**Background**

We build and sell drones to fire brigades, security teams and inspection firms. They need a six-rotor heavy-lift drone that carries their own equipment under its belly and a stabilised camera at its nose. Crews bring it in a van, set it up in a field and fly several loads a day. We expect to sell 200 a year.

**Goals**

- Carry a 20 kg payload, with 400 mm of free height under the mounting face.
- Hover for 8 minutes with full payload and land with a fifth of the charge left.
- Fold and unfold by hand, without tools. Batteries must also change without tools.
- Point the camera from level to straight down, and at least 140° to each side.
- Hold position to a few centimetres, and keep its heading near steel structures.
- Land under control with full payload after any one rotor stops.
- Give the payload 12 V, 40 W and a CAN link. A payload fault must not disturb the flight.

**Constraints**

- Size class: 1760 mm between opposite rotor axes.
- Mass with batteries and without payload: 26 kg.
- Supply: 44.4 V nominal, to suit our chargers, and 8 kW at most in loaded hover.
- Folded and standing on its own feet: within 950 x 950 mm, and 900 mm high with antennas fitted.
- Landings on firm ground at full take-off mass, with a shock of twice the weight.
- Outdoor work in light rain and in air up to 40 °C.
- A crew must be able to replace a blade, a leg or a complete arm from stock parts.

---

**What 46 kg asks of six rotors**

1. **Thrust.** The brief gives 26 + 20 = 46 kg. My sum of pieces and leads comes to about 26.7 kg empty, and the stronger motors that the check calls for will add to it, so I size for 48.6 kg: 477 N, or 80 N a rotor. At 5800 rpm a rotor should give an estimated 145 N, 1.8 times hover.

2. **Propellers of 630 mm.** Neighbouring axes are 880 mm apart, so the tips pass with 250 mm between them. Propellers of 800 mm would leave 80 mm. The price is power: ideal hover power falls with diameter, so the larger ones would need about a fifth less. Battery and supply have no room for this (see the check), so the diameter must grow.

3. **Direct drive.** Hover takes about 2.5 N m at 4280 rpm. The motor is rated for 3.1 N m and peaks at 5. At 145 N it needs 2.5 x 145/80 = 4.5 N m, which is for seconds only. At 160 rpm per volt it runs to 7100 rpm unloaded; a winding of 100 would stop at 4440, short of 5800. Two 6001 bearings carry the shaft, and a wave washer preloads them.

4. **Turning directions.** With directions alternating round the ring, any lost rotor leaves no margin for yaw. Here the rotors at 0, 60 and 240° turn clockwise and the others anticlockwise. Most single losses can then be balanced, but not all (see the check).

**Arms that fold under the hub**

5. **Fold downward.** Arms that fold sideways would cross their neighbours and have to stack. Downward, the pin is 661 mm above the ground and the pod's radius is 44 mm, so an arm may reach 617 mm beyond its pin. I put the pins 280 mm from the centre, which leaves 600 mm of arm and 17 mm over the ground. The two side arms stop against the skids at 86.4°.

6. **Pin below the tube.** Thrust makes 145 N x 0.6 m = 87 N m about the pin. With the pin 33 mm under the tube's axis, this presses the joint faces together. A pin above the tube would put it all on the latch. The faces bear at least 43 mm from the pin, so pin and faces see up to 87/0.043 = 2.0 kN. That is 20 MPa in the 8 mm pin in double shear. The sprung latch holds the arm's weight, and its jolts on landing.

7. **A brake in the hinge.** Two disc springs press a friction washer with 2 kN: 2000 x 0.35 x 6.6 mm = 4.6 N m. That takes up most of the energy of a released arm's fall.

8. **Two hub plates, 50 mm apart.** At the bracket's screws the thrust makes 145 x 0.68 = 98 N m. As a couple this is 2.0 kN in each 3 mm plate, shared by four M4 screws. One 6 mm plate, 66 mm wide at the arm, would see about 250 MPa in bending, too much for this laminate.

**Laminate, carbon and metal**

9. **Phenolic laminate for plates, carbon fibre for tubes.** The laminate is light, cuts cleanly, and insulates around the power board and antennas. It is also soft: I count on about 7 GPa and 100 MPa. The 40 x 2 mm arm sees 145 x 530/2160 = 36 MPa at its socket. In laminate its end would rise 80 x 530³/(3 x 7000 x 43,200) = 13 mm in hover, and legs and skids would break in a hard landing. So arms, legs and skids are carbon fibre tube with most of its fibres lengthwise. I count on 60 GPa and 400 MPa for it, and the arm's end rises 13 x 7/60 = 1.5 mm.

10. **Aluminium where loads gather.** Hinges, latch, bell, propeller hubs and blade tangs are 7075. Pods, leg fittings, posts and bearers are 6061.

**Legs, batteries and payload**

11. **Wide skids.** The legs lean 15° to a 650 mm track. A gusset over each leg socket ties both hub plates together, so that a leg's bending doesn't rest on one sheet.

12. **Load straight to the posts.** Two 10 x 12 mm bearers on the box floor have four M5 threads for the payload, 160 x 208 mm apart, and carry the battery rails. Square posts at their ends lead up to the hub. Payload and packs bend a bearer to 19 MPa in level flight. Hung from the 3 mm floor alone, the load would bend the sheet.

13. **Packs on a tray.** Two 12-cell, 15 Ah packs are strapped to it outside the aircraft. The tray slides into acetal rails, and a door with four thumb screws shuts on its shoulders.

**Power, signals and the camera**

14. **Currents.** 8 kW at 44.4 V is 180 A: 90 A through each 180 A battery plug and 30 A through each arm's 60 A plug. Supply and CAN leads run inside the tubes. A loop in the hub gives length for the fold, and a rubber grommet grips the leads in the tube's mouth.

15. **Rain and heat in the pod.** The motor stands on a closed deck that drains through its rim. The controller lies below and sheds heat through a gap pad. Vanes in the bell draw air between the coils.

16. **Heading without a compass.** Two satellite antennas stand 506 mm apart on the side arms' brackets. A compass serves as a second source.

17. **Payload on its own branch.** An isolator limits its supply to 4 A and uses a CAN bus that no motor shares.

18. **Gimbal.** Three like motors of 0.1 N m turn pan, roll and tilt. The tilt motor, 47 g and 36 mm off the roll axis, takes 0.017 N m of the roll motor's torque; the yoke adds less than that. Silicone dampers isolate the camera, and two posts catch it if they tear.

**Making 200 a year**

- Plates and panels: routed flat, joined by tabs and screws.
- Tubes: bought as carbon fibre tube, sawn wet with a diamond blade and sealed at the cuts; a jig sets the arms' dowel holes, which hold the rotor axes upright.
- Hinges, pods and leg fittings: milled, with corner radii for the cutters.
- Bell, motor base, masts and round posts: turned, then drilled or milled.
- Blades: injection moulded in glass-filled nylon over an aluminium tang. 2,400 a year, in two hands, justify the moulds.
- Canopy: ASA sheet, formed and trimmed.
- Gimbal arms: cut and bent from 5052 sheet. Camera shells: printed in PA12.
- Bought: motor kits, bearings, gimbal motors, camera, packs, radio, navigation units and plugs.

**Putting it together**

1. Screw leg sockets, gussets, posts and brackets to the lower plate.
2. Fit the power board, arm plugs and walls; close with the upper plate and mount the electronics.
3. Add the box, legs and skids.
4. Pin the arm sockets, set the brakes, then dowel and clamp the tubes.
5. Build each motor on its pod top, close the pod over the controller and fit the propeller.
6. Hang the gimbal; fit masts, antennas, lid and canopy.
7. Slide in the packs, shut the door and plug in.

**Getting at it later**

- Pulling both battery plugs isolates the aircraft.
- One bolt frees a blade; pinch screws free a leg.
- An arm comes off at its hinge pin, after its leads are unplugged and unclipped in the hub.
- Spare lead coiled in the tube lets the pod's lower half come down.

**Check against the brief**

The model that follows doesn't yet have the tilted rotor axes, the larger propellers, the stronger drives and the last saving of mass named here. It can't be released before they are made.

- Payload 20 kg: thrust reserve 1.8 by estimate; to be tested.
- Free height 400 mm: met, 485 mm under the screw heads.
- Hover 8 minutes: 1332 Wh x 0.8/8 kW = 8.0 minutes, with no reserve, and missed at 40 °C, where 8.2 kW leaves 7.8 minutes. Propellers of 700 mm, with 180 mm between the tips, would need about a tenth less power. Whether that also covers the tilted axes and stronger drives has to be worked out, then tested.
- Folding and battery change without tools: met, with latches that 17 N frees, thumb screws and plugs.
- Camera: met, 115° down and 165° to each side.
- Position and heading: to be tested.
- Landing after a rotor stops: missed at full payload. For two of the six arms, four others carry 119 N each, which at 3.7 N m is already over the rated torque. For two more, some need 143 N, which the motors give only for seconds. For the arms at 240 and 300°, heading can't be held. The rotor axes must be tilted so that heading can be held whichever rotor stops, and propellers, motors, controllers and their plugs must be rated for the thrust that this takes throughout a landing. At any tilt, some loss puts at least about a third of the weight on one rotor, 477/3 = 159 N or 2.5 x 159/80 = 5.0 N m, where it now gives 145 N; angles and thrust have to be worked out and tested, and both changes cost mass and power.
- Payload supply and CAN link: met, 12 V x 4 A = 48 W and a bus of its own; fault isolation to be tested.
- 1760 mm: met.
- Mass 26 kg: missed, about 26.7 kg by estimate: 26.0 kg of pieces and 0.7 kg of leads. Packs of 20 Ah would hover for about 9.6 minutes in hot air, but add 11 x 5/20 = 2.8 kg and so take 8.9 kW. Those of 15 Ah fall short in hover time, so they can't shrink further. The last 0.7 kg, and what stronger motors add, have yet to be worked out and saved elsewhere.
- 44.4 V: met. 8 kW: about 7.9 kW by estimate, with almost no margin. Air at 40 °C is 8% thinner than at 15 °C and takes about 4% more, 8.2 kW: missed until the propellers are larger; to be tested.
- Folded size: met, about 850 x 730 mm and 815 mm high.
- Landing shock: met by calculation. At rest a leg carries 119 N, 162 mm out from its socket's mouth, and each end of a skid as much, 170 mm out from its tee. Twice the weight makes 2 x 119 x 162/375 = 103 MPa in the leg and 2 x 119 x 170/296 = 137 MPa in the skid. Laminate would break at 100 MPa; the carbon fibre tube bears 400. In the upper plate the leg's moment puts 2 x 119 x 174/50 = 830 N on two M4 screws, 35 MPa at their holes.
- Rain and 40 °C: to be tested.
- Replacing blade, leg or arm: met, by one bolt, pinch screws or the hinge pin.

design.py (build123d, millimetres) builds the pieces and their assembly, and ends with product, the parts list, where each made piece names the folder of its shop programs. Its other words: bodies: what moves as one, the first standing still; joins: how the copies of a body hold; joints: a tree, each at 0 in the pose drawn; stops: copies that meet at the end of a range; springs: their two ends; cables: drawn only; order: each copy with the way it comes from, and how far; show: about six seconds of the product at work; carries: the load of its use; yearly: how many are made in a year; spec: the ratings, loads, sizes and flows of such a product; drives: what moves each axis; tools: tool points with their payload; balances: it walks, flies, swims or balances. Part 1 of 4:

FILE: design.py
"""Six-rotor heavy-lift drone with folding arms, a battery box and a three-axis camera gimbal. The nose points to -y."""
import functools
import math

from build123d import *


# Airframe
ROTOR_R, ARM_Z, HINGE_R = 880, 694, 280
ARMS = [0, 60, 120, 180, 240, 300]
CLOCKWISE = [0, 60, 240]
GNSS_ARMS, WHIP_ARM, COMPASS_ARM, CANOPY_ARMS = [0, 180], 240, 300, [60, 120, 240, 300]
MAST_ARMS = [*GNSS_ARMS, WHIP_ARM, COMPASS_ARM]
CLEAR, HEAD_ROOM = {2.5: 2.9, 3: 3.4, 4: 4.5, 5: 5.5}, 6  # clearance holes, and the counterbore of M3
PITCH = {2.5: 0.45, 3: 0.5, 4: 0.7, 5: 0.8, 6: 1, 8: 1.25}
LEAD_IN, PRESS = 0.5, 0.02
WIDE_WASHER, CLINCH = (15, 1, 5.3), {3: (4.2, 6.3, 1.5), 4: (5.4, 7.9, 2)}  # ISO 7093 M5; press nuts: seat, body, height

# Hub: two plates, six walls, posts and a lid
PLATE_T, WALL_T, HUB_GAP = 3, 2, 50
LOWER_TOP, UPPER_Z = ARM_Z - HUB_GAP / 2, ARM_Z + HUB_GAP / 2
LOWER_Z, DECK_Z = LOWER_TOP - PLATE_T, UPPER_Z + PLATE_T
HUB_FLAT, HUB_TIP_R, HUB_TIP_W = 195.5, 222, 66
HUB_WALL_AT, HUB_WALL_L, HUB_WALL_TABS = 191, 162, [-68, 68]
TAB_L, SLOT_W, RELIEF_D = 14, 2.2, 3
POST_D, POST_TAP, HUB_POST_R, OPENING_FLAT, LID_FLAT = 8, 10, 92, 82, 100
GROMMET_HOLE, GROMMET_R, GROMMET_ARMS = 12, 140, [0, 180, 240, 300]
LOWER_GROMMETS, LID_GROMMET = [(0, -170.5), (96, -28)], (-20, -62)
HUB_WINDOW_R, HUB_WINDOW, SPOKE_W, DRIVER_HOLE = 150, (36, 40), 12, 8
CLIP_R, CLIP_D, CLIP_W, CLIP_T, CLIP_SCREW_Y = 106, 8, 10, 1.2, 12  # a P-clip holds each arm's supply leads behind their plug
SLACK_X, SLACK_Y = (127, 160), -45  # their loop has 66 to give, and the fold takes 34

# Canopy, from its rim. Rows: height, then the end of a flat and the corner of a lobe, each along and across an arm
CANOPY_Z, CANOPY_WALL, CANOPY_R, CANOPY_PAD = 656, 2, 4, (13, 10, 3)
CANOPY_ROWS = [(0, (206.5, 47), (229.5, 39)), (74, (202.5, 44.5), (225.5, 36)), (116, (187, 20), (201, 10))]
ROOF = [(0, 101, 13), (60, 99, 2), (77, 102, 6), (145, 102, 6), (245, 97, 1)]  # x, height at the front and rear edges, crown
ROOF_SPAN = 190
PANEL, PANEL_Z, PANEL_RAMP = [(136, 48), (200, 99), (270, 99), (270, -180), (136, -180)], 100.5, (20, 9.5)
NOTCH_W, NOTCH_H = 48, 63.5
NOTCH_X, NOTCH_FLARE = 224, 20  # the notch's sides open outward from there, as a T-slot cutter leaves them

# Folding joint, from where the arm's axis crosses the joint face
TUBE_D, TUBE_WALL, BARREL_R, CLAMP_PLAY = 40, 2, 22.5, 0.1
PIN_D, PIN_Z, BELLY = 8, -33, -23
STUB_L, BLOCK_L, BLOCK_W, PAD_W, KEEL_W = 56, 42, 46, 22, 24
BRACKET_SCREWS, BRACKET_TAP = [(x, y) for x in (-91, -64) for y in (-18, 18)], 8.5
BRACKET_WINDOW = (-77.5, 16, 36, 28)  # middle, length, height at the sides, width on top
EAR_T, EAR_W, EAR_H, EAR_Y, EAR_Z = 8, 72, 14, 30, -18
KNUCKLE_W, BUSH_D, CATCH_L, CATCH_W, CATCH_Z, CATCH_RAMP = 20, 10, 6, 14, 32, 1.5
JOINT_LAND_Z, JOINT_RELIEF = 10, 0.3  # the bracket's face is set back under that height, so that the joint bears far from its pin and the hook always drops in
KNUCKLE = [(-30, -22), (-JOINT_RELIEF, -22), (-JOINT_RELIEF, -25), (8, -25, 4), (8, -33), (10, -38), (10, -43), (-7, -43, 7), (-17, BELLY, 4.5), (-30, BELLY)]
# The fold's brake: two nested disc springs, pressed 0.25 by the nut, squeeze a friction washer between cheek and knuckle with 2 kN, and the pin's collar holds against them through the flanged bush
FRICTION_WASHER, HINGE_WASHER, BUSH_PROUD, PLAIN_BUSH_L = (16, 1.5, BUSH_D + 0.2), (16, 1.6, 8.4), 1, 12  # across, thick, hole
DISC_SPRING, DISC_CONE, DISC_TRAVEL, DISC_SPRINGS = (16, 0.9, 8.2), 0.35, 0.25, 2  # DIN 2093 A 16, its free cone, and how far that is pressed
HINGE_HEAD, HINGE_HEX, HINGE_TIP, HINGE_THREAD_L, HINGE_HEAD_GAP = (13, 3), (5, 3.5, 5), 31, 12, 0.5  # across, high; socket: across flats, deep, pilot depth
MAST_X, WHIP_X, MAST_BORE, MAST_TAP = -27, -37, 8, 8
MAST_SCREW_R, MAST_SCREW_ANGLES = 8, [90, 250]  # uneven, so that a mast goes on one way only
JACK, JACK_FLANGE, JACK_SCREW_R, JACK_TAP, JACK_ROOM = (6.35, 9.5), (16, 5.7, 1.65), 6.1, 5, 3.2  # SMA jack with a two-hole flange
WAIST_D, WAIST_X = 30, (-44, -20)  # the cable way narrows under the antennas' threads
SOCKET_L, SOCKET_STOP, SPINE_Z, SPINE_W = 70, 10, 24.5, 16
FORK_L, FORK_W, FORK_GAP = 30, 34, KNUCKLE_W + 2 * FRICTION_WASHER[1]
CABLE_WAY_D, SHOULDER_L = 30, 3  # the cable grommet stops on this shoulder
CHEEK = [(0, -10), (0, -25), (-8, -25, 4), (-8, -41, 7), (5, -41, 7), (23, BELLY, 4.5), (FORK_L, BELLY), (FORK_L, -10)]
LUG_W, PINCH_AT, SLIT_W, SLIT_SAW_D, SLIT_END = 12, (61, -27.5), 1.5, 50, (48, -42)
LUG = [(46, -22), (46, BELLY), (51, BELLY, 4.5), (56, -32, 4), (67, -32, 3), (SOCKET_L, -26), (SOCKET_L, -22)]
LATCH_AT, LATCH_PIN_D, LATCH_EAR_R, SPRING_X, LOCATE_X = (18, 30), 4, 4.5, 38, 52
LATCH_W, LATCH_SLOT, LATCH_UNDER, HANDLE = 22, 12.4, 5, (45, 54, 42)
# The hook's face is level with the pivot, so the arm's weight doesn't lift it. The toe rests on the spine, so the 33 degree ramp meets the catch as the arm comes up
LATCH = [(-31.5, 2), (-25.3, -2), (-24.2, -2), (-24.2, 2), (-15.5, 2, 4.2), (-15.5, SPINE_Z - LATCH_AT[1]), (-12, SPINE_Z - LATCH_AT[1]), (4, -4.5, 4), (34, LATCH_UNDER, 4.5),
         (54, LATCH_UNDER), (54, 10.5, 1.5), (47, 10.5, 3), (41, 9, 4.5), (-24, 9, 4), (-31.5, 4.5, 2)]
SPRING_D, SPRING_WIRE, SPRING_COILS, SPRING_FREE, SPRING_SEAT, SPRING_L, SPRING_POCKET = 7, 0.9, 7, 18, 22, 14.5, 7.5  # 8 N at the handle starts it, 17 N frees it
FOLD, SIDE_FOLD, LATCH_LIFT = 90, 86.4, 11.5

# Motor pod, from where the arm's axis crosses the rotor's
POD_R, POD_WALL, POD_TOP_H, POD_BOTTOM_H = 44, 2, 10.5, 19
NECK_X, NECK_W, TUBE_END_X, SADDLE_X, CLAMP_GAP = -47, 54, -50, -95, 0.5  # the halves meet only on two pads at the front, so all four clamp screws squeeze the tube
SADDLE_LUG_X, SADDLE_LUG_H, FLANK_Y = -86, 10.5, 22.6  # the rear screws stand on lugs, and the flanks are cut away in front of these
FLANGE = [(-58, 30.5, 6), (-65, 26.6, 5.5), (-81, 26.6, 5.5), (SADDLE_LUG_X, 30.5, 3), (SADDLE_X, 30.5, 3)]
FLANGE_T, CAP_FLANGE_T, POD_LOCATE_X, STRAP_WINDOW = 4, 6, -72, (-73, 20, 34)
CLAMP_SCREWS, SADDLE_SCREWS = ([(x, y) for y in (-26.3, 26.3)] for x in (-54, -90.5))
POD_SCREWS, POD_BOSS_R, POD_PAD_D, POD_HEAD_SEAT = [(28, -28), (28, 28)], 5, 6, 11
GASKET_W, GASKET_T = 3.2, 0.8  # squeezed into the clamping gap
DECK_UNDER, DECK_TOP, DECK_ROOM_X, POD_FLOOR, WIRE_WAY = 2.5, 5.5, 22.5, 13.7, (26, 12)
SUMP_FLOOR, PILOT_LEAD_IN, SCUPPER_D, SCUPPER_ANGLES = 4, 0.3, 3, [90, 270]  # the deck is closed, and rain leaves through its rim
DRAIN_D, DRAIN_Y, POD_RECESS = 6, 14, (68, 0.6)
WELL_FLOOR, REAR_WELL_X, FRONT_WELL, FRONT_DRAIN_D, FRONT_DRAIN_X = 17, 3.5, (16, 24), 3, 37.5  # drained wells leave 2 of air under the sockets' soldered pins
BOARD_T, ESC_GAP, ESC_Z, ESC_BOSS_D, ESC_LEDGE = 1.6, 1.2, -13, 7, (33, 25, 11)  # ledge: middle and radius
ESC_SCREWS = [(x, s * y) for x, y in ((-31, 14), (30.5, 18.5)) for s in (-1, 1)]
ESC_SUPPLY_X, ESC_SIGNAL = -18, (-24, -12.5)  # the back of its XT60 socket, and its CAN socket
PHASE_X, PHASE_PITCH, PHASE_PLUG, PHASE_SOCKET_H, PHASE_PLAY = 32.5, 7, (22, 8.4), 10, 0.3  # three 4 mm contacts, which mate as the pod is shut
PHASE_SEAT, PHASE_FLANGE, PHASE_INSERT, PHASE_SCREWS = 1.5, (36, 12, 4), 3.2, [(PHASE_X, -14.5), (PHASE_X, 14.5)]  # the plug's flange is sunk in the deck
PHASE_HOOD_H, PHASE_LEAD_D, PHASE_LEAD_PITCH, PHASE_LEAD_Z = 8, 3, 3.5, 7.3  # its solder cups lie flat in a potted hood, 1.5 under the coils, and the leads leave over the flange
PHASE_GAP = 0.5  # between the housings of plug and socket, so that the pod shuts on its pads and not on the board
PIN_PROUD = 2  # of the sockets' pins under the board, with their solder
GAP_PAD = (20, 38, 1)  # squeezed to 0.7 under the bridges, between the wells
GAP_PAD_X = REAR_WELL_X + GAP_PAD[0] / 2
TUBE_GAP = 0.5  # the dowels alone place the tube, and its sawn ends stand clear of socket and pod
TUBE_START, TUBE_L = SOCKET_STOP + TUBE_GAP, ROTOR_R + TUBE_END_X - HINGE_R - SOCKET_STOP - 2 * TUBE_GAP
TUBE_HOLES = [LOCATE_X - TUBE_START, ROTOR_R + POD_LOCATE_X - HINGE_R - TUBE_START]
LOCATE_D, LOCATE_L, LOCATE_PLAY, LOCATE_PROUD = 4, 8, 0.02, 1  # dowels in holes that one jig reams hold the rotor's axis upright within 0.1 degree

# Motor, at the same origin
BEARING_ID, BEARING_OD, BEARING_W, BEARING_Z = 12, 28, 8, [9, 31.5]  # 6001-2RS, clearance C3
# The lower bearing is pressed in (M7) and takes the thrust. The upper one slides (H7) on a wave washer, which preloads both with 40 N
# The washer is 3.4 high when free and gives 20 N a millimetre: 38 to 50 N while the bearings' play and the shoulders move its room by 0.3 either way
WAVE, WAVE_H, WAVE_ROOM = (27.6, 23, 0.3), 1.4, 1.2  # its working height, and its room
SEATS = [(BEARING_OD - 0.01, BEARING_W + LEAD_IN), (BEARING_OD + 0.01, BEARING_W + WAVE_ROOM)]
JOURNAL_D, SPACER_D, SPACER_BORE, SPACER_L = BEARING_ID + 0.005, 15, BEARING_ID + 0.1, BEARING_Z[1] - BEARING_Z[0] - BEARING_W  # the journal is ground to k5
BASE_D, BASE_T, BASE_PCD, BASE_PILOT, BASE_FOOT, BASE_RELIEF = 52, 6, 44, 32, SUMP_FLOOR + 0.2, BEARING_OD + 2 * LEAD_IN
TOWER_D, TOWER_TOP = 34, BEARING_Z[1] + BEARING_W
STATOR_D, STATOR_Z, STATOR_H, COIL_END, SLOTS, POLES = 81, 14, 25, 3, 36, 42
RING_Z, RING_TOP, RING_ID, MAGNET_ID = POD_TOP_H + 2, 41.5, 85.6, 81.8
BELL_UNDER, BELL_EDGE, BELL_RIM, BELL_CONE, BELL_TOP, BELL_BOSS_D = 45, 46, 46.4, 47.5, 55, 40
# The bell is a radial fan under a closed lid. Air enters under the ring and at the pod's neck (700 mm2), sweeps the deck, rises between the coils and leaves at the rim (590 mm2): 4.7 l/s in hover
FAN_WAYS, FAN_WAY_W, FAN_EYE_D, VANE_UNDER = 12, 14, 62, STATOR_Z + STATOR_H + COIL_END + 1
SHAFT_SEAT_D, PILOT_D, PILOT_H, PROP_PCD = 15, 19, 2, 30

# Propeller
PROP_D, PIVOT_X, PIVOT_D, ROOT_R, ROOT_T, NECK_L, ROOT_DRAFT = 630, 35, 6, 13, 8, 15, 1
BLADE_WASHER, BLADE_BUSH = (18, 1.6, 6.4), (10, ROOT_T, PIVOT_D + 0.1)  # across, thick, hole
TANG_R, TANG_T, TANG_END, TANG_KEY_D, TANG_KEYS = 10.5, 3, (24, 7), 4.5, [(11, -4.5), (11, 4.5), (18.5, 0)]
HUB_W, HUB_END_R, HUB_FLOOR_T, HUB_PLATE_T, RAIL_IN, HUB_VENT_D, PILOT_DEPTH = 30, ROOT_R, 4, 3, 6.5, 10, PILOT_H + 0.3
RAIL_H = ROOT_T + 2 * BLADE_WASHER[1]
HUB_H = HUB_FLOOR_T + RAIL_H
BLADE_Z, PROP_TOP = BELL_TOP + HUB_FLOOR_T + RAIL_H / 2, BELL_TOP + HUB_H + HUB_PLATE_T
# Blade rows: from the pivot, leading and trailing edge, their heights, thickness, thickness of the edges
# 275 mm pitch: 80 N a rotor at 4280 rpm, 145 N at 5800. The root is moulded over a metal tang, which holds the 2.5 kN of spin, and runs out into the blade without a step
BLADE = [(NECK_L, ROOT_R, -ROOT_R, 0, 0, ROOT_T, ROOT_T), (19, ROOT_R, -14, 0, 0, 7.4, 6.4), (26, 14.5, -20, 1, -2.5, 5.8, 3.6), (40, 19, -34, 6, -9.5, 5.2, 1.4), (57, 22, -40, 8, -12, 4.8, 0.8),
         (77, 24, -41, 8, -12.5, 4.2, 0.8), (115, 25, -35, 6.5, -10.5, 3.6, 0.8), (155, 24, -29, 4.5, -8, 3.1, 0.8), (205, 20, -21, 2.5, -5, 2.4, 0.8), (245, 14, -15, 1, -3.5, 1.9, 0.8),
         (PROP_D / 2 - PIVOT_X, 6, -11, 0, -2.5, 1.4, 0.8)]
BLADE_CAMBER, BLADE_FOLD = 0.07, 90

# Landing gear
LEG_D, SKID_D, GEAR_WALL, LEG_LEAN, LEG_Y = 20, 18, 1.5, 15, 70
TRACK, SKID_L, SLEEVE_D, SLEEVE_L = 650, 650, 32, 145
SKID_Z, FITTING_R, LEG_STOP = SLEEVE_D / 2, 12.5, 12
LEG_SPAN = (LOWER_Z - SKID_Z) / math.cos(math.radians(LEG_LEAN))
LEG_TOP_X, LEG_L = TRACK / 2 - LEG_SPAN * math.sin(math.radians(LEG_LEAN)), round(LEG_SPAN - 2 * LEG_STOP, 1)
TEE_H, GEAR_LUG_X, GEAR_LUG_W, GEAR_LUG_H, GEAR_PINCH_X = 46, 21, 10, 10, 16.5
LEG_SOCKET_L, LEG_FLANGE, LEG_FLANGE_Z = 48, (-19, 23, 30), -11
LEG_SCREWS, LEG_TAP = [(x, y) for x in (-13.5, 14.5) for y in (-10.5, 10.5)], 9.6
GUSSET_X, GUSSET_FOOT, GUSSET_WEB, GUSSET_SCREWS, GUSSET_TAP = (-19, 20), 5, 8, [(0, 0), (14, 0)], 8.5  # it ties a leg's socket to the upper plate
GEAR_SLIT = (40, 27, 38)  # saw, its middle off the leg's axis and along it
SKID_LOCATE_D, TEE_FLAT = CLEAR[3], 12.1

# Battery box
FLOOR_Z = 488
FLOOR_TOP = FLOOR_Z + PLATE_T
BOX_H, BOX_X, BOX_FRONT, BOX_REAR, FRONT_W = LOWER_Z - FLOOR_TOP, 128, -160, 110, 276
FLOOR = [(139, -165, 3), (168, -108, 8), (168, -60, 8), (148, -35, 8), (148, 28, 8), (168, 56, 8), (168, 88, 8), (138, 115, 5)]
BOX_POSTS = [(s * x, y) for s in (-1, 1) for x, y in ((154, -102), (152, 49))]
SIDE_TABS, FRONT_TABS, FRONT_PEGS, PEG_L = [-115, 20], [-45, 45], [15, 40, 65, 90, 115, 140], 5
LOUVRES, LOUVRE = [47, 67, 87, 107], (90, 5)
FLOOR_VENTS = [(x, y) for x in range(-70, 71, 20) for y in range(-95, 46, 20)]
FLOOR_EYE_D, FLOOR_EYES = 7, [(s * 152, y) for s in (-1, 1) for y in (-114, 76)]
DOOR_POST, DOOR_SCREW_Z = 10, [35, 155]
DOOR_POST_X, BEARER_Y = BOX_X - WALL_T / 2 - DOOR_POST / 2 - 0.5, [-104, BOX_REAR - WALL_T / 2 - DOOR_POST / 2]
DOOR_POSTS = [(s * DOOR_POST_X, y) for y in BEARER_Y for s in (-1, 1)]  # a square post stands on each end of a bearer, and the rear pair takes the door
SWITCH_AT, PAYLOAD_AT, SWITCH_HOLE = (-28, 158), (5, 158), 12.2
BEARER_W, BEARER_H, BEARER_L = 10, 12, 2 * DOOR_POST_X + DOOR_POST  # they carry packs and payload out to the posts
HARD_POINT_X, DOOR_POST_H = 80, BOX_H - BEARER_H  # four M5 threads in the bearers take the payload
RAIL, RAIL_X, RAIL_Z, RAIL_L = 12, 116, FLOOR_TOP + BEARER_H, BEARER_Y[1] - BEARER_Y[0] + BEARER_W
GROOVE_Z, GROOVE_W, GROOVE_DEPTH, GROOVE_FLARE, RAIL_SCREW_IN = 4, PLATE_T + 0.4, 5, 2, 3.5
# The packs are strapped to the tray outside. It slides in against a foam pad, and the door shuts on its shoulders
STOP_H, TRAY_X, TRAY_Y, TRAY_PAD, TRAY_PAD_Y = 12, RAIL_X - RAIL + GROOVE_DEPTH - 0.4, (-157.5, 108.9), (200, 24, 2), [-100, 84]
TONGUE_W, TONGUE_END, HAND_SLOT, HAND_SLOT_Y = 120, 145, (90, 22), [-138, 124]
TRAY_Z = RAIL_Z + GROOVE_Z
TRAY_SLOTS = [(x, y) for x in (-72, -25, 25, 72) for y in (-76, -42, -8, 26, 60)]
BATTERY, BATTERY_Y, LEAD_Z, STRAP_Y, STRAP = (100, 215, 94), -8, 80, [-59, 43], (25, 1.2)
BATTERY_X, LEAD_BOSS, LEAD_PITCH, LEAD_D = BATTERY[0] / 2 + 1, (24, 8, 12), 11, 5.8  # the leads come out at the rear
LEAD_NOTCH_W, DOOR_LOUVRE_L, DOOR_PLAY = 30, 50, 0.5  # they lie in lined notches that are open at the top, so the door drops away from them
TRIM_BACK, TRIM_LEG, TRIM_WALL = 1.5, 4.5, 1.2  # U edge trim for a 2 mm panel
TRAY_STOPS = [(s * BATTERY_X, BATTERY_Y + t * (BATTERY[1] / 2 + 3.3)) for s in (-1, 1) for t in (-1, 1)]
INLETS, INLET, INLET_L, INLET_GRIP, INLET_SCREW_X, INLET_PIN = [(-35, 165), (35, 165)], (44, 20), 22, 30, 27, 11  # QS10 panel sockets, in the open behind the box
INLET_FLANGE, INLET_MATE, INLET_CUP = (62, 24, 4), 16, (9, 5)

# Electronics; the modules have a place on the deck and a size
PDB_FLAT, PDB_T, PDB_POST_H, PDB_SCREW_R, PDB_SCREW_ANGLES, OUTLET_R, OUTLET_PITCH = 62, 2, 10, 62, [30, 150, 210, 330], 46, 7.2
PDB_Z, PDB_TOP = LOWER_TOP + PDB_POST_H, LOWER_TOP + PDB_POST_H + PDB_T
PDB_PLUS, PDB_MINUS, PDB_FEEDS, PDB_SENSE = [(-21, 27), (21, 27)], [(-7, 30), (7, 30)], [(-19, -25), (19, -25)], (0, -44)
OUTLET, OUTLET_PIN_R, FEED_PITCH, PDB_WIRE_HOLE = (16, 8.4, 18), OUTLET_R + 2, 4.8, 5  # XT60 outlets; the inlets take 8 AWG
SUPPLY_D, SUPPLY_Z, SIGNAL_D, SIGNAL_Z = 4.2, PDB_TOP + OUTLET[1] / 2, 3, ARM_Z - 3  # the leads in an arm
BUNG_L, BUNG_D, BUNG_TAPER, BUNG_NOSE, BUNG_GRIP = 10, TUBE_D - 2 * TUBE_WALL + 1.2, 0.2, 1.5, 0.5  # its holes are that much under the leads
MODULE_R, MODULE_EAR = 138, (8, 14, 2)
MODULES = {"RTK receiver": (90, (64, 48, 16)), "Power module": (210, (58, 38, 17)), "Radio": (270, (68, 54, 23)), "Converter": (330, (58, 38, 17)), "Payload isolator": (30, (48, 34, 15))}
FC, FC_PAD_T, FC_REAR_PORT_X, CAN_FLAT, CAN_H, CAN_SCREW_Y = (72, 48, 18), 3, 20, 32, 14, 29
MAST_D, MAST_H, STUB_D, STUB_H, PUCK_D, PUCK_H, WHIP_L = 25, 43, 22, 53, 30, 8, 105
MAST_GRIP, MAST_RECESS, PEG_D, COMPASS_GRIP = 5, 20, 5.8, 4.5

# Nose shelf and gimbal
SHELF_Z, SHELF_W, SHELF_Y, SHELF_SLOT = 617, 114, (-297, -178), (-268, -235)
SHELF_HOLES = [(s * 45, y) for s in (-1, 1) for y in (-289, -204)]
HANGER_Y, HANGER_W, HANGER_T, HANGER_SCREW_X, HANGER_TAP = -184, 104, 8, 45, 9
HANGER_H = LOWER_Z - SHELF_Z - PLATE_T
BALL_AT, BALL_R, BALL_WALL, BALL_FLAT, BALL_SEAM = (0, -258, 509), 49, 2, 43.5, -22
GIMBAL_D, GIMBAL_H, GIMBAL_PCD, GIMBAL_BORE = 35, 18, 20, 7
ARM_T, ARM_W, ARM_BEND_R, PAN_Z, ROLL_Y, TILT_X = 3, 20, 4, 58, 57, -45
PAN_ARM, YOKE = (28, 25, ROLL_Y + GIMBAL_H + ARM_T, PAN_Z), (24, 45, ARM_T - TILT_X, ROLL_Y)  # first run, first bend, reach, drop
HEAD_D, HEAD_H, HEAD_FLOOR, HEAD_BORES, HEAD_STEP, HEAD_HOLE, HEAD_SCREW_R, HEAD_TAP = 40, 16, 2.5, (26, 30), 9, 12, 17.5, 6
CONTROLLER_PAD = (25, 3, 15)  # across, thick, hole
DAMPERS, DAMPER_HOLE, DAMPER_GAP, DAMPER_PLATE = [(x, y) for x in (-24, 24) for y in (-18, 18)], 7, 9, (70, 56)
KEEPERS, KEEPER_L, KEEPER_HOLE, KEEPER_WASHER = [(-27.5, 0), (27.5, 0)], 15, 9, (12, 1, 4.3)  # posts hang free through the damper plate, and catch it if a damper tears
SPACER_POST_D, STOP_POST_L, PAN_STOP_R, ROLL_STOP_R, YOKE_TAIL = 6, 20, 24, 22, 20  # end stops, which keep the leads from being wound up
TILT_LUG_D, TILT_LUG_R, TILT_LUG_X, TILT = 4, 22, (-41, -47.5), [-115, 65]
MOUNT_BOSS, MOUNT_SCREW_Y, MOUNT_PIN_Y = (16, 44, 3), SHELF_SLOT[0] - BALL_AT[1], 14
DAMPER_Z = BALL_AT[2] + PAN_Z + GIMBAL_H + HEAD_H
WINDOWS = [(30, -6, -42), (22, 27, -29)]  # diameter, height, seat
WELL_D, WELL_T, CAMERA_X, CAMERA_SCREWS = 37, 2.5, 15, [(0, -14), (0, 14)]
CAP_SKIRT, CAP_BARB, CAP_BARB_AT, CAP_NOTCH = 10, 0.4, 7.5, (4, 8, 0.8)  # a blade goes under the notch
SHELL_SCREWS = [(x, z) for x in (-27, 27) for z in (-27, 27)]

UP, DOWN = (0, 0, 1), (0, 0, -1)
ON, UNDER = (Align.CENTER, Align.CENTER, Align.MIN), (Align.CENTER, Align.CENTER, Align.MAX)


def turned(point, angle):
    """The point, turned about z."""
    c, s = math.cos(math.radians(angle)), math.sin(math.radians(angle))
    return (point[0] * c - point[1] * s, point[0] * s + point[1] * c, *point[2:])


def ring(radius, angles):
    return [turned((radius, 0), a) for a in angles]


def square_pattern(pcd):
    return ring(pcd / 2, [45, 135, 225, 315])


def outline(points):
    """A face through corners (x, y), or (x, y, radius) where they are rounded."""
    corners, ends, edges = [Vector(p[0], p[1]) for p in points], [], []
    for k, (p, at) in enumerate(zip(points, corners)):
        a, b = (corners[k - 1] - at).normalized(), (corners[(k + 1) % len(points)] - at).normalized()
        radius, half = p[2] if len(p) > 2 else 0, math.radians(a.get_angle(b)) / 2
        ends.append((at + a * (radius / math.tan(half)), at + (a + b).normalized() * (radius / math.sin(half) - radius) if radius else None, at + b * (radius / math.tan(half))))
    for k, (start, middle, end) in enumerate(ends):
        if (start - ends[k - 1][2]).length > 1e-5:
            edges.append(Edge.make_line(ends[k - 1][2], start))
        if middle is not None:
            edges.append(Edge.make_three_point_arc(start, middle, end))
    face = Face(Wire(edges))
    return face if face.normal_at().Z > 0 else -face


def both_sides(half):
    """Corners right of the y axis, and their mirror image."""
    return [*half, *((-p[0], *p[1:]) for p in reversed(half) if p[0])]


def tangent(radius, point, side):
    """The angle at which a line from the point touches a circle about the origin."""
    return math.degrees(math.atan2(point[1], point[0]) + side * math.acos(radius / math.hypot(*point[:2])))


def around(radius, first, last):
    """A rounded corner that follows that circle from one angle to the other."""
    return (*turned((radius / math.cos(math.radians(last - first) / 2), 0), (first + last) / 2), radius)


def inset(points, by):
    """An anticlockwise polygon, moved inward."""
    out = []
    for k, p in enumerate(points):
        a, b = (Vector(*p) - Vector(*points[k - 1])).normalized(), (Vector(*points[(k + 1) % len(points)]) - Vector(*p)).normalized()
        step = (a + b) * (by / (1 + a.dot(b)))
        out.append((p[0] - step.Y, p[1] + step.X))
    return out


def hexagon(flat, radius, turn=0):
    return outline([(*p, radius) for p in ring(flat / math.cos(math.radians(30)), [a + turn for a in ARMS])])


def aim(point, way):
    """A place whose z axis points that way."""
    return Plane(origin=point, z_dir=way).location


def drill(points, way, d, depth):
    """Holes in the part that is being built, from faces that look that way."""
    with Locations(*[aim(p, way) for p in points]):
        Cylinder(d / 2, depth, align=UNDER, mode=Mode.SUBTRACT)


def tap(points, way, d, depth):
    """Blind tapped holes: the core runs three pitches deeper than the thread."""
    drill(points, way, d, depth)
    drill(points, way, d - PITCH[d], depth + 3 * PITCH[d])


def lead_in(point, way, d, size=LEAD_IN):
    with Locations(aim(point, way)):
        Cone(d / 2 - size, d / 2 + size, 2 * size, align=UNDER, mode=Mode.SUBTRACT)


def at_height(points, z):
    return [(p[0], p[1], z) for p in points]


def holes(points, d):
    """Holes in the sketch that is being built."""
    with Locations(*points):
        Circle(d / 2, mode=Mode.SUBTRACT)


def tab_slots(points, angle, length=TAB_L):
    with Locations(*points):
        SlotCenterToCenter(length, SLOT_W, rotation=angle, mode=Mode.SUBTRACT)


def tabs(points, angle, length=TAB_L, reach=PLATE_T):
    """Tabs on a panel's edge, which runs at that angle, with a relief at each root."""
    with Locations(*points):
        Rectangle(length, 2 * reach, rotation=angle)
    holes([(x + dx, y + dy) for x, y in points for dx, dy in ring(length / 2, [angle, angle + 180])], RELIEF_D)


def round_part(profile):
    """A solid turned about z from corners (radius, z)."""
    with BuildPart() as part:
        revolve(Plane.XZ * outline(profile), Axis.Z)
    return part.part


# ---------------------------------------------------------------- hub and canopy
BRACKET_HOLES = [turned((HINGE_R + x, y), a) for a in ARMS for x, y in BRACKET_SCREWS]
HUB_POSTS = ring(HUB_POST_R, [a + 30 for a in ARMS])
LEG_HOLES, GUSSET_HOLES = ([(s * (LEG_TOP_X + x), t * LEG_Y + y) for s in (1, -1) for t in (-1, 1) for x, y in points] for points in (LEG_SCREWS, GUSSET_SCREWS))
CLIP_SCREWS = [turned((CLIP_R, CLIP_SCREW_Y), a) for a in ARMS]
PDB_SCREWS = ring(PDB_SCREW_R, PDB_SCREW_ANGLES)
HANGER_SCREWS = [(s * HANGER_SCREW_X, HANGER_Y) for s in (-1, 1)]
INLET_SCREWS = [(x + s * INLET_SCREW_X, y) for x, y in INLETS for s in (-1, 1)]
SIDE_SLOTS, FRONT_SLOTS = [(s * BOX_X, y) for s in (-1, 1) for y in SIDE_TABS], [(x, BOX_FRONT) for x in FRONT_TABS]
CAN_SCREWS = [(0, -CAN_SCREW_Y), (0, CAN_SCREW_Y)]


def module_screws(size):
    return [(s * (size[1] + MODULE_EAR[0]) / 2, 0) for s in (-1, 1)]


MODULE_HOLES = [turned((MODULE_R + x, y), a) for a, size in MODULES.values() for x, y in module_screws(size)]


def hub_blank():
    root = (HUB_FLAT - HUB_TIP_W / 4) / math.cos(math.radians(30))
    tip = [(root, -HUB_TIP_W / 2, 6), (HUB_TIP_R, -HUB_TIP_W / 2, 4), (HUB_TIP_R, HUB_TIP_W / 2, 4), (root, HUB_TIP_W / 2, 6)]
    with BuildSketch() as plan:
        add(outline([turned(p, a) for a in ARMS for p in tip]))
        holes(BRACKET_HOLES, CLEAR[4])
        holes(HUB_POSTS, CLEAR[3])
        for a in ARMS:
            tab_slots([turned((HUB_WALL_AT, s), a + 30) for s in HUB_WALL_TABS], a + 120)
    return plan.sketch


def make_lower_plate():
    with BuildPart() as plate:
        with BuildSketch():
            add(hub_blank())
            holes(LEG_HOLES + BOX_POSTS + DOOR_POSTS + HANGER_SCREWS, CLEAR[4])
            holes(PDB_SCREWS + INLET_SCREWS, CLEAR[3])
            holes(CLIP_SCREWS, CLINCH[4][0])
            holes(LOWER_GROMMETS, GROMMET_HOLE)
            tab_slots(SIDE_SLOTS, 90)
            tab_slots(FRONT_SLOTS, 0)
            with Locations(*INLETS):
                RectangleRounded(INLET[0] + 0.4, INLET[1] + 0.4, 2.2, mode=Mode.SUBTRACT)
        extrude(amount=PLATE_T)
    return plate.part


def make_upper_plate():
    """A spoke across its opening carries the CAN hub, whose sockets lie open when the lid is off."""
    corners = [(*p, 12) for p in ring(OPENING_FLAT / math.cos(math.radians(30)), [-60, 0, 60])]
    opening = [(SPOKE_W / 2, -OPENING_FLAT, 6), *corners, (SPOKE_W / 2, OPENING_FLAT, 6)]
    with BuildPart() as plate:
        with BuildSketch():
            add(hub_blank())
            for a in (0, 180):
                add(outline([turned(p, a) for p in opening]), mode=Mode.SUBTRACT)
            holes(CAN_SCREWS, CLEAR[3])
            holes(GUSSET_HOLES, CLEAR[4])
            holes(CLIP_SCREWS, DRIVER_HOLE)
            holes(ring(GROMMET_R, GROMMET_ARMS), GROMMET_HOLE)
            holes(MODULE_HOLES, CLINCH[3][0])
            for a in (60, 120):
                with Locations(turned((HUB_WINDOW_R, 0), a)):
                    RectangleRounded(*HUB_WINDOW, 8, rotation=a, mode=Mode.SUBTRACT)
        extrude(amount=PLATE_T)
    return plate.part


def make_deck_lid():
    with BuildPart() as lid:
        with BuildSketch():
            add(hexagon(LID_FLAT, 12))
            holes(HUB_POSTS, CLEAR[3])
            holes(CAN_SCREWS, DRIVER_HOLE)
            holes([LID_GROMMET], GROMMET_HOLE)
        extrude(amount=PLATE_T)
    return lid.part


def make_hub_wall():
    with BuildPart() as wall:
        with BuildSketch():
            Rectangle(HUB_WALL_L, HUB_GAP)
            tabs([(x, s * HUB_GAP / 2) for x in HUB_WALL_TABS for s in (-1, 1)], 0)
        extrude(amount=WALL_T)
    return wall.part


def post(length, thread):
    with BuildPart() as part:
        Cylinder(POST_D / 2, length, align=ON)
        chamfer(part.edges().filter_by(GeomType.CIRCLE), LEAD_IN)
        tap([(0, 0, length)], UP, thread, POST_TAP)
        tap([(0, 0, 0)], DOWN, thread, POST_TAP)
    return part.part


def make_hub_post():
    return post(HUB_GAP, 3)


def canopy_plan(row, by):
    _, flat, lobe = row
    return inset([turned(p, a) for a in ARMS for p in ((flat[0], -flat[1]), (lobe[0], -lobe[1]), lobe, flat)], by)


@functools.cache
def canopy_body(wall=0, rows=tuple(CANOPY_ROWS)):
    """All that lies under the canopy's skin, or under its inner face."""
    *skirt, top = rows
    with BuildPart() as body:
        loft([Plane.XY.offset(r[0] - 0.3 * wall * (r is skirt[-1])) * outline(canopy_plan(r, wall)) for r in skirt] + [Plane.XY.offset(top[0]) * outline(canopy_plan(top, 1.2 * wall))], ruled=True)
        crowns = [(y, 1 - (y / ROOF_SPAN) ** 2) for y in (-240, 0, 240)]
        loft([Plane.XZ.offset(y) * outline(both_sides([(x, z + crown * c - wall) for x, z, crown in ROOF] + [(ROOF[-1][0], 140)])) for y, c in crowns], mode=Mode.SUBTRACT)
        for s in (1, -1):
            floor = inset(PANEL[::-1], -0.2 * wall)
            loft([Plane.XY.offset(PANEL_Z - wall + rise) * outline([(s * x, y) for x, y in inset(floor, -run)]) for run, rise in ((0, 0), PANEL_RAMP)], ruled=True, mode=Mode.SUBTRACT)
        fillet([e for e in body.edges() if e.center().Z > rows[0][0] + 1], CANOPY_R - wall / 2)
    return body.part


def canopy_screw(angle, y, wall=0):
    """Where a thumb screw crosses the lobe, above the rim."""
    (_, _, rim), (shoulder_z, _, shoulder) = CANOPY_ROWS[:2]
    z = ARM_Z + EAR_Z - CANOPY_Z
    return turned((rim[0] + (shoulder[0] - rim[0]) * z / shoulder_z + wall, y, z), angle)


def notch_half(x):
    return NOTCH_W / 2 + (x - NOTCH_X) * math.tan(math.radians(NOTCH_FLARE))


def make_canopy():
    with BuildPart() as canopy:
        add(canopy_body())
        add(canopy_body(CANOPY_WALL), mode=Mode.SUBTRACT)
        notch = [(NOTCH_X + x, s * notch_half(NOTCH_X + x)) for x, s in ((-4, -1), (10, -1), (10, 1), (-4, 1))]
        for a in ARMS:
            extrude(outline([turned(p, a) for p in notch]), amount=NOTCH_H, mode=Mode.SUBTRACT)
        for a in CANOPY_ARMS:
            drill([canopy_screw(a, s * EAR_Y, 1) for s in (-1, 1)], turned((1, 0, 0), a), CLEAR[3], 5)
    return canopy.part


def make_canopy_pad():
    with BuildPart() as pad:
        with BuildSketch():
            RectangleRounded(*CANOPY_PAD[:2], 2)
            holes([(0, 0)], CLEAR[3])
        extrude(amount=CANOPY_PAD[2])
    return pad.part


# ---------------------------------------------------------------- folding joint
def barrel(top_w, top, bottom_w):
    """The round section of the joint, with a flat above and below."""
    upper, lower = (top_w / 2, top), (bottom_w / 2, BELLY)
    return outline(both_sides([lower, around(BARREL_R, tangent(BARREL_R, lower, 1), tangent(BARREL_R, upper, -1)), upper]))


MAST_SCREWS, JACK_SCREWS = ring(MAST_SCREW_R, MAST_SCREW_ANGLES), ring(JACK_SCREW_R, [0, 180])
BRACKET_MAST, BRACKET_JACK = [(MAST_X + x, y, HUB_GAP / 2) for x, y in MAST_SCREWS], [(WHIP_X, x, BELLY) for x, _ in JACK_SCREWS]


def make_hinge_bracket():
    back, top = -STUB_L - BLOCK_L, HUB_GAP / 2
    middle, length, height, width = BRACKET_WINDOW
    with BuildPart() as bracket:
        extrude(Plane.YZ * barrel(PAD_W, top, KEEL_W), amount=-STUB_L)
        with Locations((0, 0, JOINT_LAND_Z)):
            Box(2 * JOINT_RELIEF, BLOCK_W, HUB_GAP, align=UNDER, mode=Mode.SUBTRACT)
        with Locations((back + BLOCK_L / 2, 0, 0)):
            Box(BLOCK_L, BLOCK_W, HUB_GAP)
        ear = [(-STUB_L, EAR_W / 2), (-STUB_L - EAR_T, EAR_W / 2), (-STUB_L - EAR_T, BLOCK_W / 2, 4.5), (-STUB_L - 2 * EAR_T, BLOCK_W / 2)]
        extrude(Plane.XY.offset(-top) * outline(ear + [(x, -y, *r) for x, y, *r in reversed(ear)]), amount=EAR_H)
        extrude(Plane.XZ * outline(KNUCKLE), amount=KNUCKLE_W / 2, both=True)
        catch = [(-CATCH_L, top), (0, top), (0, CATCH_Z - CATCH_RAMP), (-CATCH_RAMP, CATCH_Z), (-CATCH_L, CATCH_Z)]
        extrude(Plane.XZ * outline(catch), amount=CATCH_W / 2, both=True)
        drill([(0, 0, 0)], (1, 0, 0), WAIST_D, -back)
        drill([(0, 0, 0)], (1, 0, 0), TUBE_D, -WAIST_X[1])
        drill([(back, 0, 0)], (-1, 0, 0), TUBE_D, WAIST_X[0] - back)
        lead_in((0, 0, 0), (1, 0, 0), TUBE_D)
        with BuildSketch(Plane.XZ), Locations((middle, 0)):
            RectangleRounded(length, height, 4.5)
        extrude(amount=BLOCK_W / 2, both=True, mode=Mode.SUBTRACT)
        with BuildSketch(), Locations((middle, 0)):
            RectangleRounded(length, width, 4.5)
        extrude(amount=top, both=True, mode=Mode.SUBTRACT)
        drill([(0, KNUCKLE_W / 2, PIN_Z)], (0, 1, 0), BUSH_D, KNUCKLE_W)
        for s in (1, -1):
            lead_in((0, s * KNUCKLE_W / 2, PIN_Z), (0, s, 0), BUSH_D)
            tap(at_height(BRACKET_SCREWS, s * top), (0, 0, s), 4, BRACKET_TAP)
        drill([(-STUB_L, s * EAR_Y, EAR_Z) for s in (-1, 1)], (1, 0, 0), 3, EAR_T + 1)
        drill([(MAST_X, 0, top)], UP, MAST_BORE, top)
        tap(BRACKET_MAST, UP, 3, MAST_TAP)
        drill([(WHIP_X, 0, BELLY)], DOWN, MAST_BORE, -BELLY)
        tap(BRACKET_JACK, DOWN, 2.5, JACK_TAP)
    return bracket.part


def make_hinge_socket():
    ear_x, ear_z = LATCH_AT
    with BuildPart() as socket:
        extrude(Plane.YZ * barrel(SPINE_W, SPINE_Z, SPINE_W), amount=SOCKET_L)
        with BuildPart():
            with BuildSketch(Plane.YZ.offset(-PIN_D)) as section:
                Circle(BARREL_R)
                Rectangle(FORK_W, 90, align=(Align.CENTER, Align.MAX))
                fillet([v for v in section.vertices() if -20 < v.Y < -10], 6.5)
            extrude(amount=FORK_L + PIN_D)
            extrude(Plane.XZ * outline(CHEEK), amount=BARREL_R, both=True, mode=Mode.INTERSECT)
            with Locations((0, 0, BELLY)):
                Box(4 * FORK_L, FORK_GAP, 30, align=UNDER, mode=Mode.SUBTRACT)
        extrude(Plane.XZ * outline(LUG), amount=LUG_W / 2, both=True)
        foot, ear = LATCH_EAR_R + 5, around(LATCH_EAR_R, 30, 150)
        flank = (ear[1] + ear_z - SPINE_Z) * math.tan(math.radians(30))
        extrude(Plane.XZ * Pos(ear_x, ear_z) * outline(both_sides([(foot + 3, SPINE_Z - ear_z - 1), (foot + 3, SPINE_Z - ear_z), (flank, SPINE_Z - ear_z, 4.5), (0, *ear[1:])])), amount=LUG_W / 2, both=True)
        drill([(SOCKET_L, 0, 0)], (1, 0, 0), TUBE_D + CLAMP_PLAY, SOCKET_L - SOCKET_STOP)
        drill([(SOCKET_L, 0, 0)], (1, 0, 0), CABLE_WAY_D, SOCKET_L)
        drill([(0, 0, 0)], (-1, 0, 0), TUBE_D - 2 * TUBE_WALL, SOCKET_STOP - SHOULDER_L)
        lead_in((SOCKET_STOP - SHOULDER_L, 0, 0), (-1, 0, 0), CABLE_WAY_D)
        lead_in((SOCKET_L, 0, 0), (1, 0, 0), TUBE_D + CLAMP_PLAY)
        lead_in((0, 0, 0), (-1, 0, 0), TUBE_D - 2 * TUBE_WALL)
        with BuildSketch(Plane.XZ), Locations((SLIT_END[0] + SOCKET_L / 2, SLIT_END[1])):
            SlotCenterToCenter(SOCKET_L, SLIT_SAW_D)
        extrude(amount=SLIT_W / 2, both=True, mode=Mode.SUBTRACT)
        drill([(0, FORK_W / 2, PIN_Z)], (0, 1, 0), PIN_D, FORK_W)
        drill([(0, FORK_W / 2, PIN_Z)], (0, 1, 0), BUSH_D, FORK_W / 2)
        drill([(ear_x, LUG_W / 2, ear_z)], (0, 1, 0), LATCH_PIN_D - PRESS, LUG_W)
        drill([(PINCH_AT[0], LUG_W / 2, PINCH_AT[1])], (0, 1, 0), 4, LUG_W)
        drill([(PINCH_AT[0], LUG_W / 2, PINCH_AT[1])], (0, 1, 0), CLEAR[4], LUG_W / 2)
        drill([(SPRING_X, 0, SPINE_Z)], UP, SPRING_POCKET, SPINE_Z - SPRING_SEAT)
        drill([(LOCATE_X, 0, SPINE_Z)], UP, LOCATE_D - PRESS, 6)
    return socket.part


def make_latch():
    start, end, width = HANDLE
    half = [(-32, LATCH_W / 2), (start, LATCH_W / 2, 4.2), (start, width / 2, 3), (end, width / 2, 3)]
    with BuildPart() as latch:
        extrude(Plane.XZ * outline(LATCH), amount=width / 2, both=True)
        extrude(outline(half + [(x, -y, *r) for x, y, *r in reversed(half)]), amount=12, both=True, mode=Mode.INTERSECT)
        with BuildSketch(Plane.XY.offset(LATCH_UNDER)), Locations((14, 0)):
            RectangleRounded(60, LATCH_SLOT, 4.5)
        extrude(amount=-12, mode=Mode.SUBTRACT)
        drill([(0, LATCH_W / 2, 0)], (0, 1, 0), LATCH_PIN_D + 0.1, LATCH_W)
        drill([(SPRING_X - LATCH_AT[0], 0, LATCH_UNDER)], DOWN, SPRING_POCKET, SPRING_SEAT + SPRING_L - LATCH_AT[1] - LATCH_UNDER)
    return latch.part


def make_latch_spring():
    with BuildPart() as spring:
        Cylinder(SPRING_D / 2, SPRING_L, align=ON)
        Hole(SPRING_D / 2 - SPRING_WIRE)
    return spring.part


def bolt_profile(head_d, head_h, shank_d, shank_l, thread_l):
    """A shoulder bolt with an M5 end and a relief: corners (radius, z) from the tip to the head, which bears at z = 0."""
    tip, root = -shank_l - thread_l, 1.9
    return [(0, tip), (2, tip), (2.5, tip + 0.5), (2.5, -shank_l - 1.5), (root, -shank_l - 1.5), (root, -shank_l), (shank_d / 2 - 0.3, -shank_l), (shank_d / 2, -shank_l + 0.3),
            (shank_d / 2, 0), (head_d / 2, 0), (head_d / 2, head_h - 0.5), (head_d / 2 - 0.5, head_h), (0, head_h)]


BLADE_BOLT, BOLT_HEX = (11, 2.5, PIVOT_D - 0.05, HUB_H + HUB_PLATE_T - 0.5, 7.5), (3, 2.5, 3.5)  # socket: across flats, deep, pilot depth


def shoulder_bolt(profile, socket):
    (flats, deep, pilot), top = socket, profile[-1][1]
    with BuildPart() as bolt:
        add(round_part(profile))
        drill([(0, 0, top)], UP, flats, pilot)
        with BuildSketch(Plane.XY.offset(top)):
            RegularPolygon(flats / 2 + 0.02, 6, major_radius=False)
        extrude(amount=-deep, mode=Mode.SUBTRACT)
    return bolt.part


def hinge_pin_profile():
    """From the knuckle's middle. Its collar passes the cheek and bears on the bush's flange; its head stands clear."""
    shank, collar, head = PIN_D / 2 - 0.02, BUSH_D / 2 - 0.02, HINGE_HEAD[0] / 2
    step, under = KNUCKLE_W / 2 + BUSH_PROUD, FORK_W / 2 + HINGE_HEAD_GAP
    top = under + HINGE_HEAD[1]
    return [(0, -HINGE_TIP), (shank - 0.8, -HINGE_TIP), (shank, 0.8 - HINGE_TIP), (shank, step), (collar - 0.2, step), (collar, step + 0.2), (collar, under), (head, under), (head, top - 0.5), (head - 0.5, top), (0, top)]


def make_hinge_pin():
    return shoulder_bolt(hinge_pin_profile(), HINGE_HEX)


def tube(d, wall, length, hole_d=0, places=()):
    with BuildPart() as part:
        Cylinder(d / 2, length, align=ON)
        Hole(d / 2 - wall)
        if places:
            drill([(d / 2, 0, z) for z in places], (1, 0, 0), hole_d, 2 * wall)
    return part.part


def make_arm_tube():
    return tube(TUBE_D, TUBE_WALL, TUBE_L, LOCATE_D + LOCATE_PLAY, TUBE_HOLES)

BUNG_HOLES = [((SIGNAL_Z - ARM_Z, 0), SIGNAL_D), *(((SUPPLY_Z - ARM_Z, s * OUTLET_PITCH / 2), SUPPLY_D) for s in (-1, 1))]


def make_cable_grommet():
    """Squeezed into the tube's mouth behind the socket's shoulder, it holds each lead with 50 N or more. The leads are drawn through it before they get their plugs."""
    r = BUNG_D / 2
    with BuildPart() as grommet:
        add(round_part([(0, 0), (r, 0), (r - BUNG_TAPER, BUNG_L - BUNG_NOSE), (r - BUNG_NOSE, BUNG_L), (0, BUNG_L)]))
        for at, d in BUNG_HOLES:
            drill([(*at, 0)], DOWN, d - BUNG_GRIP, BUNG_L)
    return grommet.part


# ---------------------------------------------------------------- pod, motor and propeller
def teardrop(radius, nose):
    """The pod's plan: a circle that runs out into the corners of its nose."""
    angle = tangent(radius, nose[0], -1)
    return outline([around(radius, -angle, 0), around(radius, 0, angle), *nose, *((x, -y, *r) for x, y, *r in reversed(nose))])


def pod_room(wall, bosses, boss_r, corner_r=4.5):
    """The room within a wall of that thickness, and round bosses that stand in it."""
    with BuildSketch() as room:
        add(teardrop(POD_R - wall, [(NECK_X + wall, NECK_W / 2 - wall, corner_r)]))
        holes(bosses, 2 * boss_r)
        fillet([v for v in room.vertices() if abs(math.hypot(v.X, v.Y) - POD_R + wall) < 0.01 and any(math.dist((v.X, v.Y), p) < boss_r + 0.1 for p in bosses)], corner_r)
    return room.sketch


def pod_inside():
    return teardrop(POD_R - POD_WALL, [(NECK_X + POD_WALL, NECK_W / 2 - POD_WALL, 4.5)])


def room_behind(x):
    """The pod's inside from its neck to that x."""
    with BuildSketch() as room:
        add(pod_inside())
        split(bisect_by=Plane.YZ.offset(x), keep=Keep.BOTTOM)
        fillet([v for v in room.vertices() if abs(v.X - x) < 0.01], 4.5)
    return room.sketch


def pod_half(height, plan, room, flange_t, flat):
    """One half of the pod with its saddle, standing on the face where the two meet."""
    edge = FLANGE[0][1]
    with BuildPart() as half:
        with BuildSketch(Plane.YZ.offset(SADDLE_X)) as section:
            add(barrel(SPINE_W, SPINE_Z, SPINE_W)) if flat else Circle(BARREL_R)
            Rectangle(2 * edge + 2, 2 * SADDLE_LUG_H)
            fillet([v for v in section.vertices() if abs(v.Y - SADDLE_LUG_H) < 0.01 and abs(v.X) < edge], 5.5)
        extrude(amount=NECK_X - SADDLE_X)
        extrude(teardrop(POD_R, FLANGE), amount=SPINE_Z + 1, mode=Mode.INTERSECT)
        with BuildSketch(Plane.XY.offset(flange_t)), Locations(*[((SADDLE_LUG_X + NECK_X) / 2, s * (FLANK_Y + 10)) for s in (-1, 1)]):
            RectangleRounded(NECK_X - SADDLE_LUG_X, 20, 4.2)
        extrude(amount=SPINE_Z, mode=Mode.SUBTRACT)
        extrude(teardrop(POD_R, FLANGE), amount=flange_t)
        extrude(teardrop(POD_R, [(NECK_X, NECK_W / 2)]), amount=height)
        extrude(plan, amount=room, mode=Mode.SUBTRACT)
        with Locations((NECK_X, 0, 0)):
            Box(12, WIRE_WAY[0], min(WIRE_WAY[1], room), align=ON, mode=Mode.SUBTRACT)
        drill([(SADDLE_X, 0, 0)], (-1, 0, 0), TUBE_D, TUBE_END_X - SADDLE_X)
        lead_in((SADDLE_X, 0, 0), (-1, 0, 0), TUBE_D)
    return half.part


SCUPPERS = [(turned((POD_R, 0, DECK_TOP + SCUPPER_D / 2 + 0.1), a), turned((1, 0, 0), a)) for a in SCUPPER_ANGLES]
ESC_LEDGES = [(ESC_LEDGE[0], s * ESC_LEDGE[1]) for s in (-1, 1)]


def make_pod_top():
    with BuildPart() as pod:
        add(pod_half(POD_TOP_H, room_behind(DECK_ROOM_X), DECK_UNDER, FLANGE_T, True))
        extrude(Plane.XY.offset(DECK_TOP) * pod_inside(), amount=POD_TOP_H - DECK_TOP, mode=Mode.SUBTRACT)  # its corners beside the neck let the downwash in
        drill([(0, 0, DECK_TOP)], UP, BASE_PILOT, DECK_TOP - SUMP_FLOOR)
        lead_in((0, 0, DECK_TOP), UP, BASE_PILOT, PILOT_LEAD_IN)
        drill(at_height(square_pattern(BASE_PCD), DECK_TOP), UP, CLEAR[4], DECK_TOP)
        for at, way in SCUPPERS:
            drill([at], way, SCUPPER_D, 2 * POD_WALL)
        for floor, sizes in ((0, PHASE_PLUG), (PHASE_SEAT, PHASE_FLANGE[:2])):
            with BuildSketch(Plane.XY.offset(floor)), Locations((PHASE_X, 0)):
                SlotOverall(*(size + 2 * PHASE_PLAY for size in sizes), rotation=90)
            extrude(amount=DECK_TOP - floor, mode=Mode.SUBTRACT)
        drill(at_height(PHASE_SCREWS, PHASE_SEAT), UP, CLEAR[2.5], PHASE_SEAT)
        drill(at_height(POD_SCREWS, DECK_TOP), UP, 3, DECK_TOP)
        drill(at_height(CLAMP_SCREWS + SADDLE_SCREWS, 0), DOWN, CLEAR[3], SADDLE_LUG_H)
        drill([(POD_LOCATE_X, 0, SPINE_Z)], UP, LOCATE_D - PRESS, 6)
    return pod.part


def make_pod_bottom():
    """Built upside down."""
    with BuildPart() as pod:
        add(pod_half(POD_BOTTOM_H, pod_room(POD_WALL, POD_SCREWS, POD_BOSS_R), -ESC_Z, CAP_FLANGE_T, False))
        extrude(pod_room(POD_WALL, ESC_LEDGES, ESC_LEDGE[2]), amount=POD_FLOOR, mode=Mode.SUBTRACT)
        extrude(room_behind(REAR_WELL_X), amount=WELL_FLOOR, mode=Mode.SUBTRACT)
        with BuildSketch(), Locations((PHASE_X, 0)):
            RectangleRounded(*FRONT_WELL, 4.5)
        extrude(amount=WELL_FLOOR, mode=Mode.SUBTRACT)
        with BuildSketch():
            Circle(2 * -SADDLE_X)
            holes(POD_SCREWS, POD_PAD_D)
        extrude(amount=CLAMP_GAP, mode=Mode.SUBTRACT)
        with BuildSketch(Plane.XY.offset(CAP_FLANGE_T + 2)), Locations((STRAP_WINDOW[0], 0)):
            RectangleRounded(*STRAP_WINDOW[1:], 4.5)
        extrude(amount=BARREL_R, mode=Mode.SUBTRACT)
        with Locations(*at_height(ESC_SCREWS, WELL_FLOOR)):
            Cylinder(ESC_BOSS_D / 2, WELL_FLOOR + ESC_Z, align=UNDER)
        drill([(0, 0, POD_BOTTOM_H)], UP, *POD_RECESS)
        drill(at_height(ESC_SCREWS, POD_BOTTOM_H), UP, 3, POD_BOTTOM_H)
        drill([(0, s * DRAIN_Y, POD_BOTTOM_H) for s in (-1, 1)], UP, DRAIN_D, POD_BOTTOM_H)
        drill([(FRONT_DRAIN_X, 0, POD_BOTTOM_H)], UP, FRONT_DRAIN_D, POD_BOTTOM_H)
        drill(at_height(POD_SCREWS, POD_BOTTOM_H), UP, CLEAR[3], POD_BOTTOM_H)
        drill(at_height(POD_SCREWS, POD_BOTTOM_H), UP, HEAD_ROOM, POD_BOTTOM_H - POD_HEAD_SEAT)
        drill(at_height(CLAMP_SCREWS + SADDLE_SCREWS, 0), DOWN, 3, SADDLE_LUG_H)
    return pod.part


def make_pod_gasket():
    with BuildPart() as gasket:
        with BuildSketch():
            add(teardrop(POD_R, [(NECK_X, NECK_W / 2)]))
            add(pod_room(GASKET_W, POD_SCREWS, POD_PAD_D / 2 + GASKET_W + 0.2, 3), mode=Mode.SUBTRACT)
            with Locations((NECK_X, 0)):
                Rectangle(4 * GASKET_W, WIRE_WAY[0], mode=Mode.SUBTRACT)
            for x, y in POD_SCREWS:
                with Locations(Location((x, y), math.degrees(math.atan2(y, x)))), Locations((POD_BOSS_R, 0)):
                    SlotCenterToCenter(2 * POD_BOSS_R, POD_PAD_D + 0.4, mode=Mode.SUBTRACT)
        extrude(amount=GASKET_T)
    return gasket.part


ESC_SUPPLY = [(ESC_SUPPLY_X - OUTLET_PIN_R + OUTLET_R, s * OUTLET_PITCH / 2) for s in (-1, 1)]
ESC_PHASES, ESC_TOP = [(PHASE_X, s * PHASE_PITCH) for s in (-1, 0, 1)], ESC_Z + BOARD_T


def make_motor_controller():
    with BuildPart() as board:
        with BuildSketch():
            add(pod_room(POD_WALL + ESC_GAP, POD_SCREWS, POD_BOSS_R + ESC_GAP))
            holes(ESC_SCREWS, 3.2)
            holes(ESC_SUPPLY, 2.7)
            holes(ESC_PHASES, 2.5)
        extrude(amount=BOARD_T)
    return board.part


def make_phase_socket():
    """From the board's top."""
    with BuildPart() as socket:
        with BuildSketch():
            SlotOverall(*PHASE_PLUG)
        extrude(amount=PHASE_SOCKET_H)
        extrude(Plane.XY.offset(PHASE_SOCKET_H) * key_section(PHASE_PLUG[0] - 3, PHASE_PLUG[1], 1.4), amount=-8, mode=Mode.SUBTRACT)
        with GridLocations(PHASE_PITCH, 1, 3, 1):
            Cylinder(1.1, BOARD_T + PIN_PROUD, align=UNDER)
    return socket.part


PHASE_MOUTH = ESC_TOP + PHASE_SOCKET_H + PHASE_GAP - PHASE_SEAT
PHASE_INSERTS = [(y, 0, 0) for _, y in PHASE_SCREWS]


def make_phase_plug():
    """From its flange's seal, which lies in the deck."""
    with BuildPart() as plug:
        with BuildSketch():
            SlotOverall(*PHASE_FLANGE[:2])
        extrude(amount=PHASE_FLANGE[2])
        Box(PHASE_PLUG[0], PHASE_FLANGE[1], PHASE_HOOD_H, align=ON)
        chamfer(plug.edges().group_by(Axis.Z)[-1].filter_by(Axis.X), 0.8)
        with BuildSketch():
            SlotOverall(*PHASE_PLUG)
        extrude(amount=PHASE_MOUTH)
        extrude(Plane.XY.offset(PHASE_MOUTH) * key_section(PHASE_PLUG[0] - 3, PHASE_PLUG[1], 1.45), amount=-7.8)
        chamfer(plug.edges().group_by(Axis.Z)[0], 0.8)
        drill(PHASE_INSERTS, DOWN, 2.5, PHASE_INSERT)
    return plug.part


def make_gap_pad():
    with BuildPart() as pad:
        Box(*GAP_PAD, align=ON)
    return pad.part
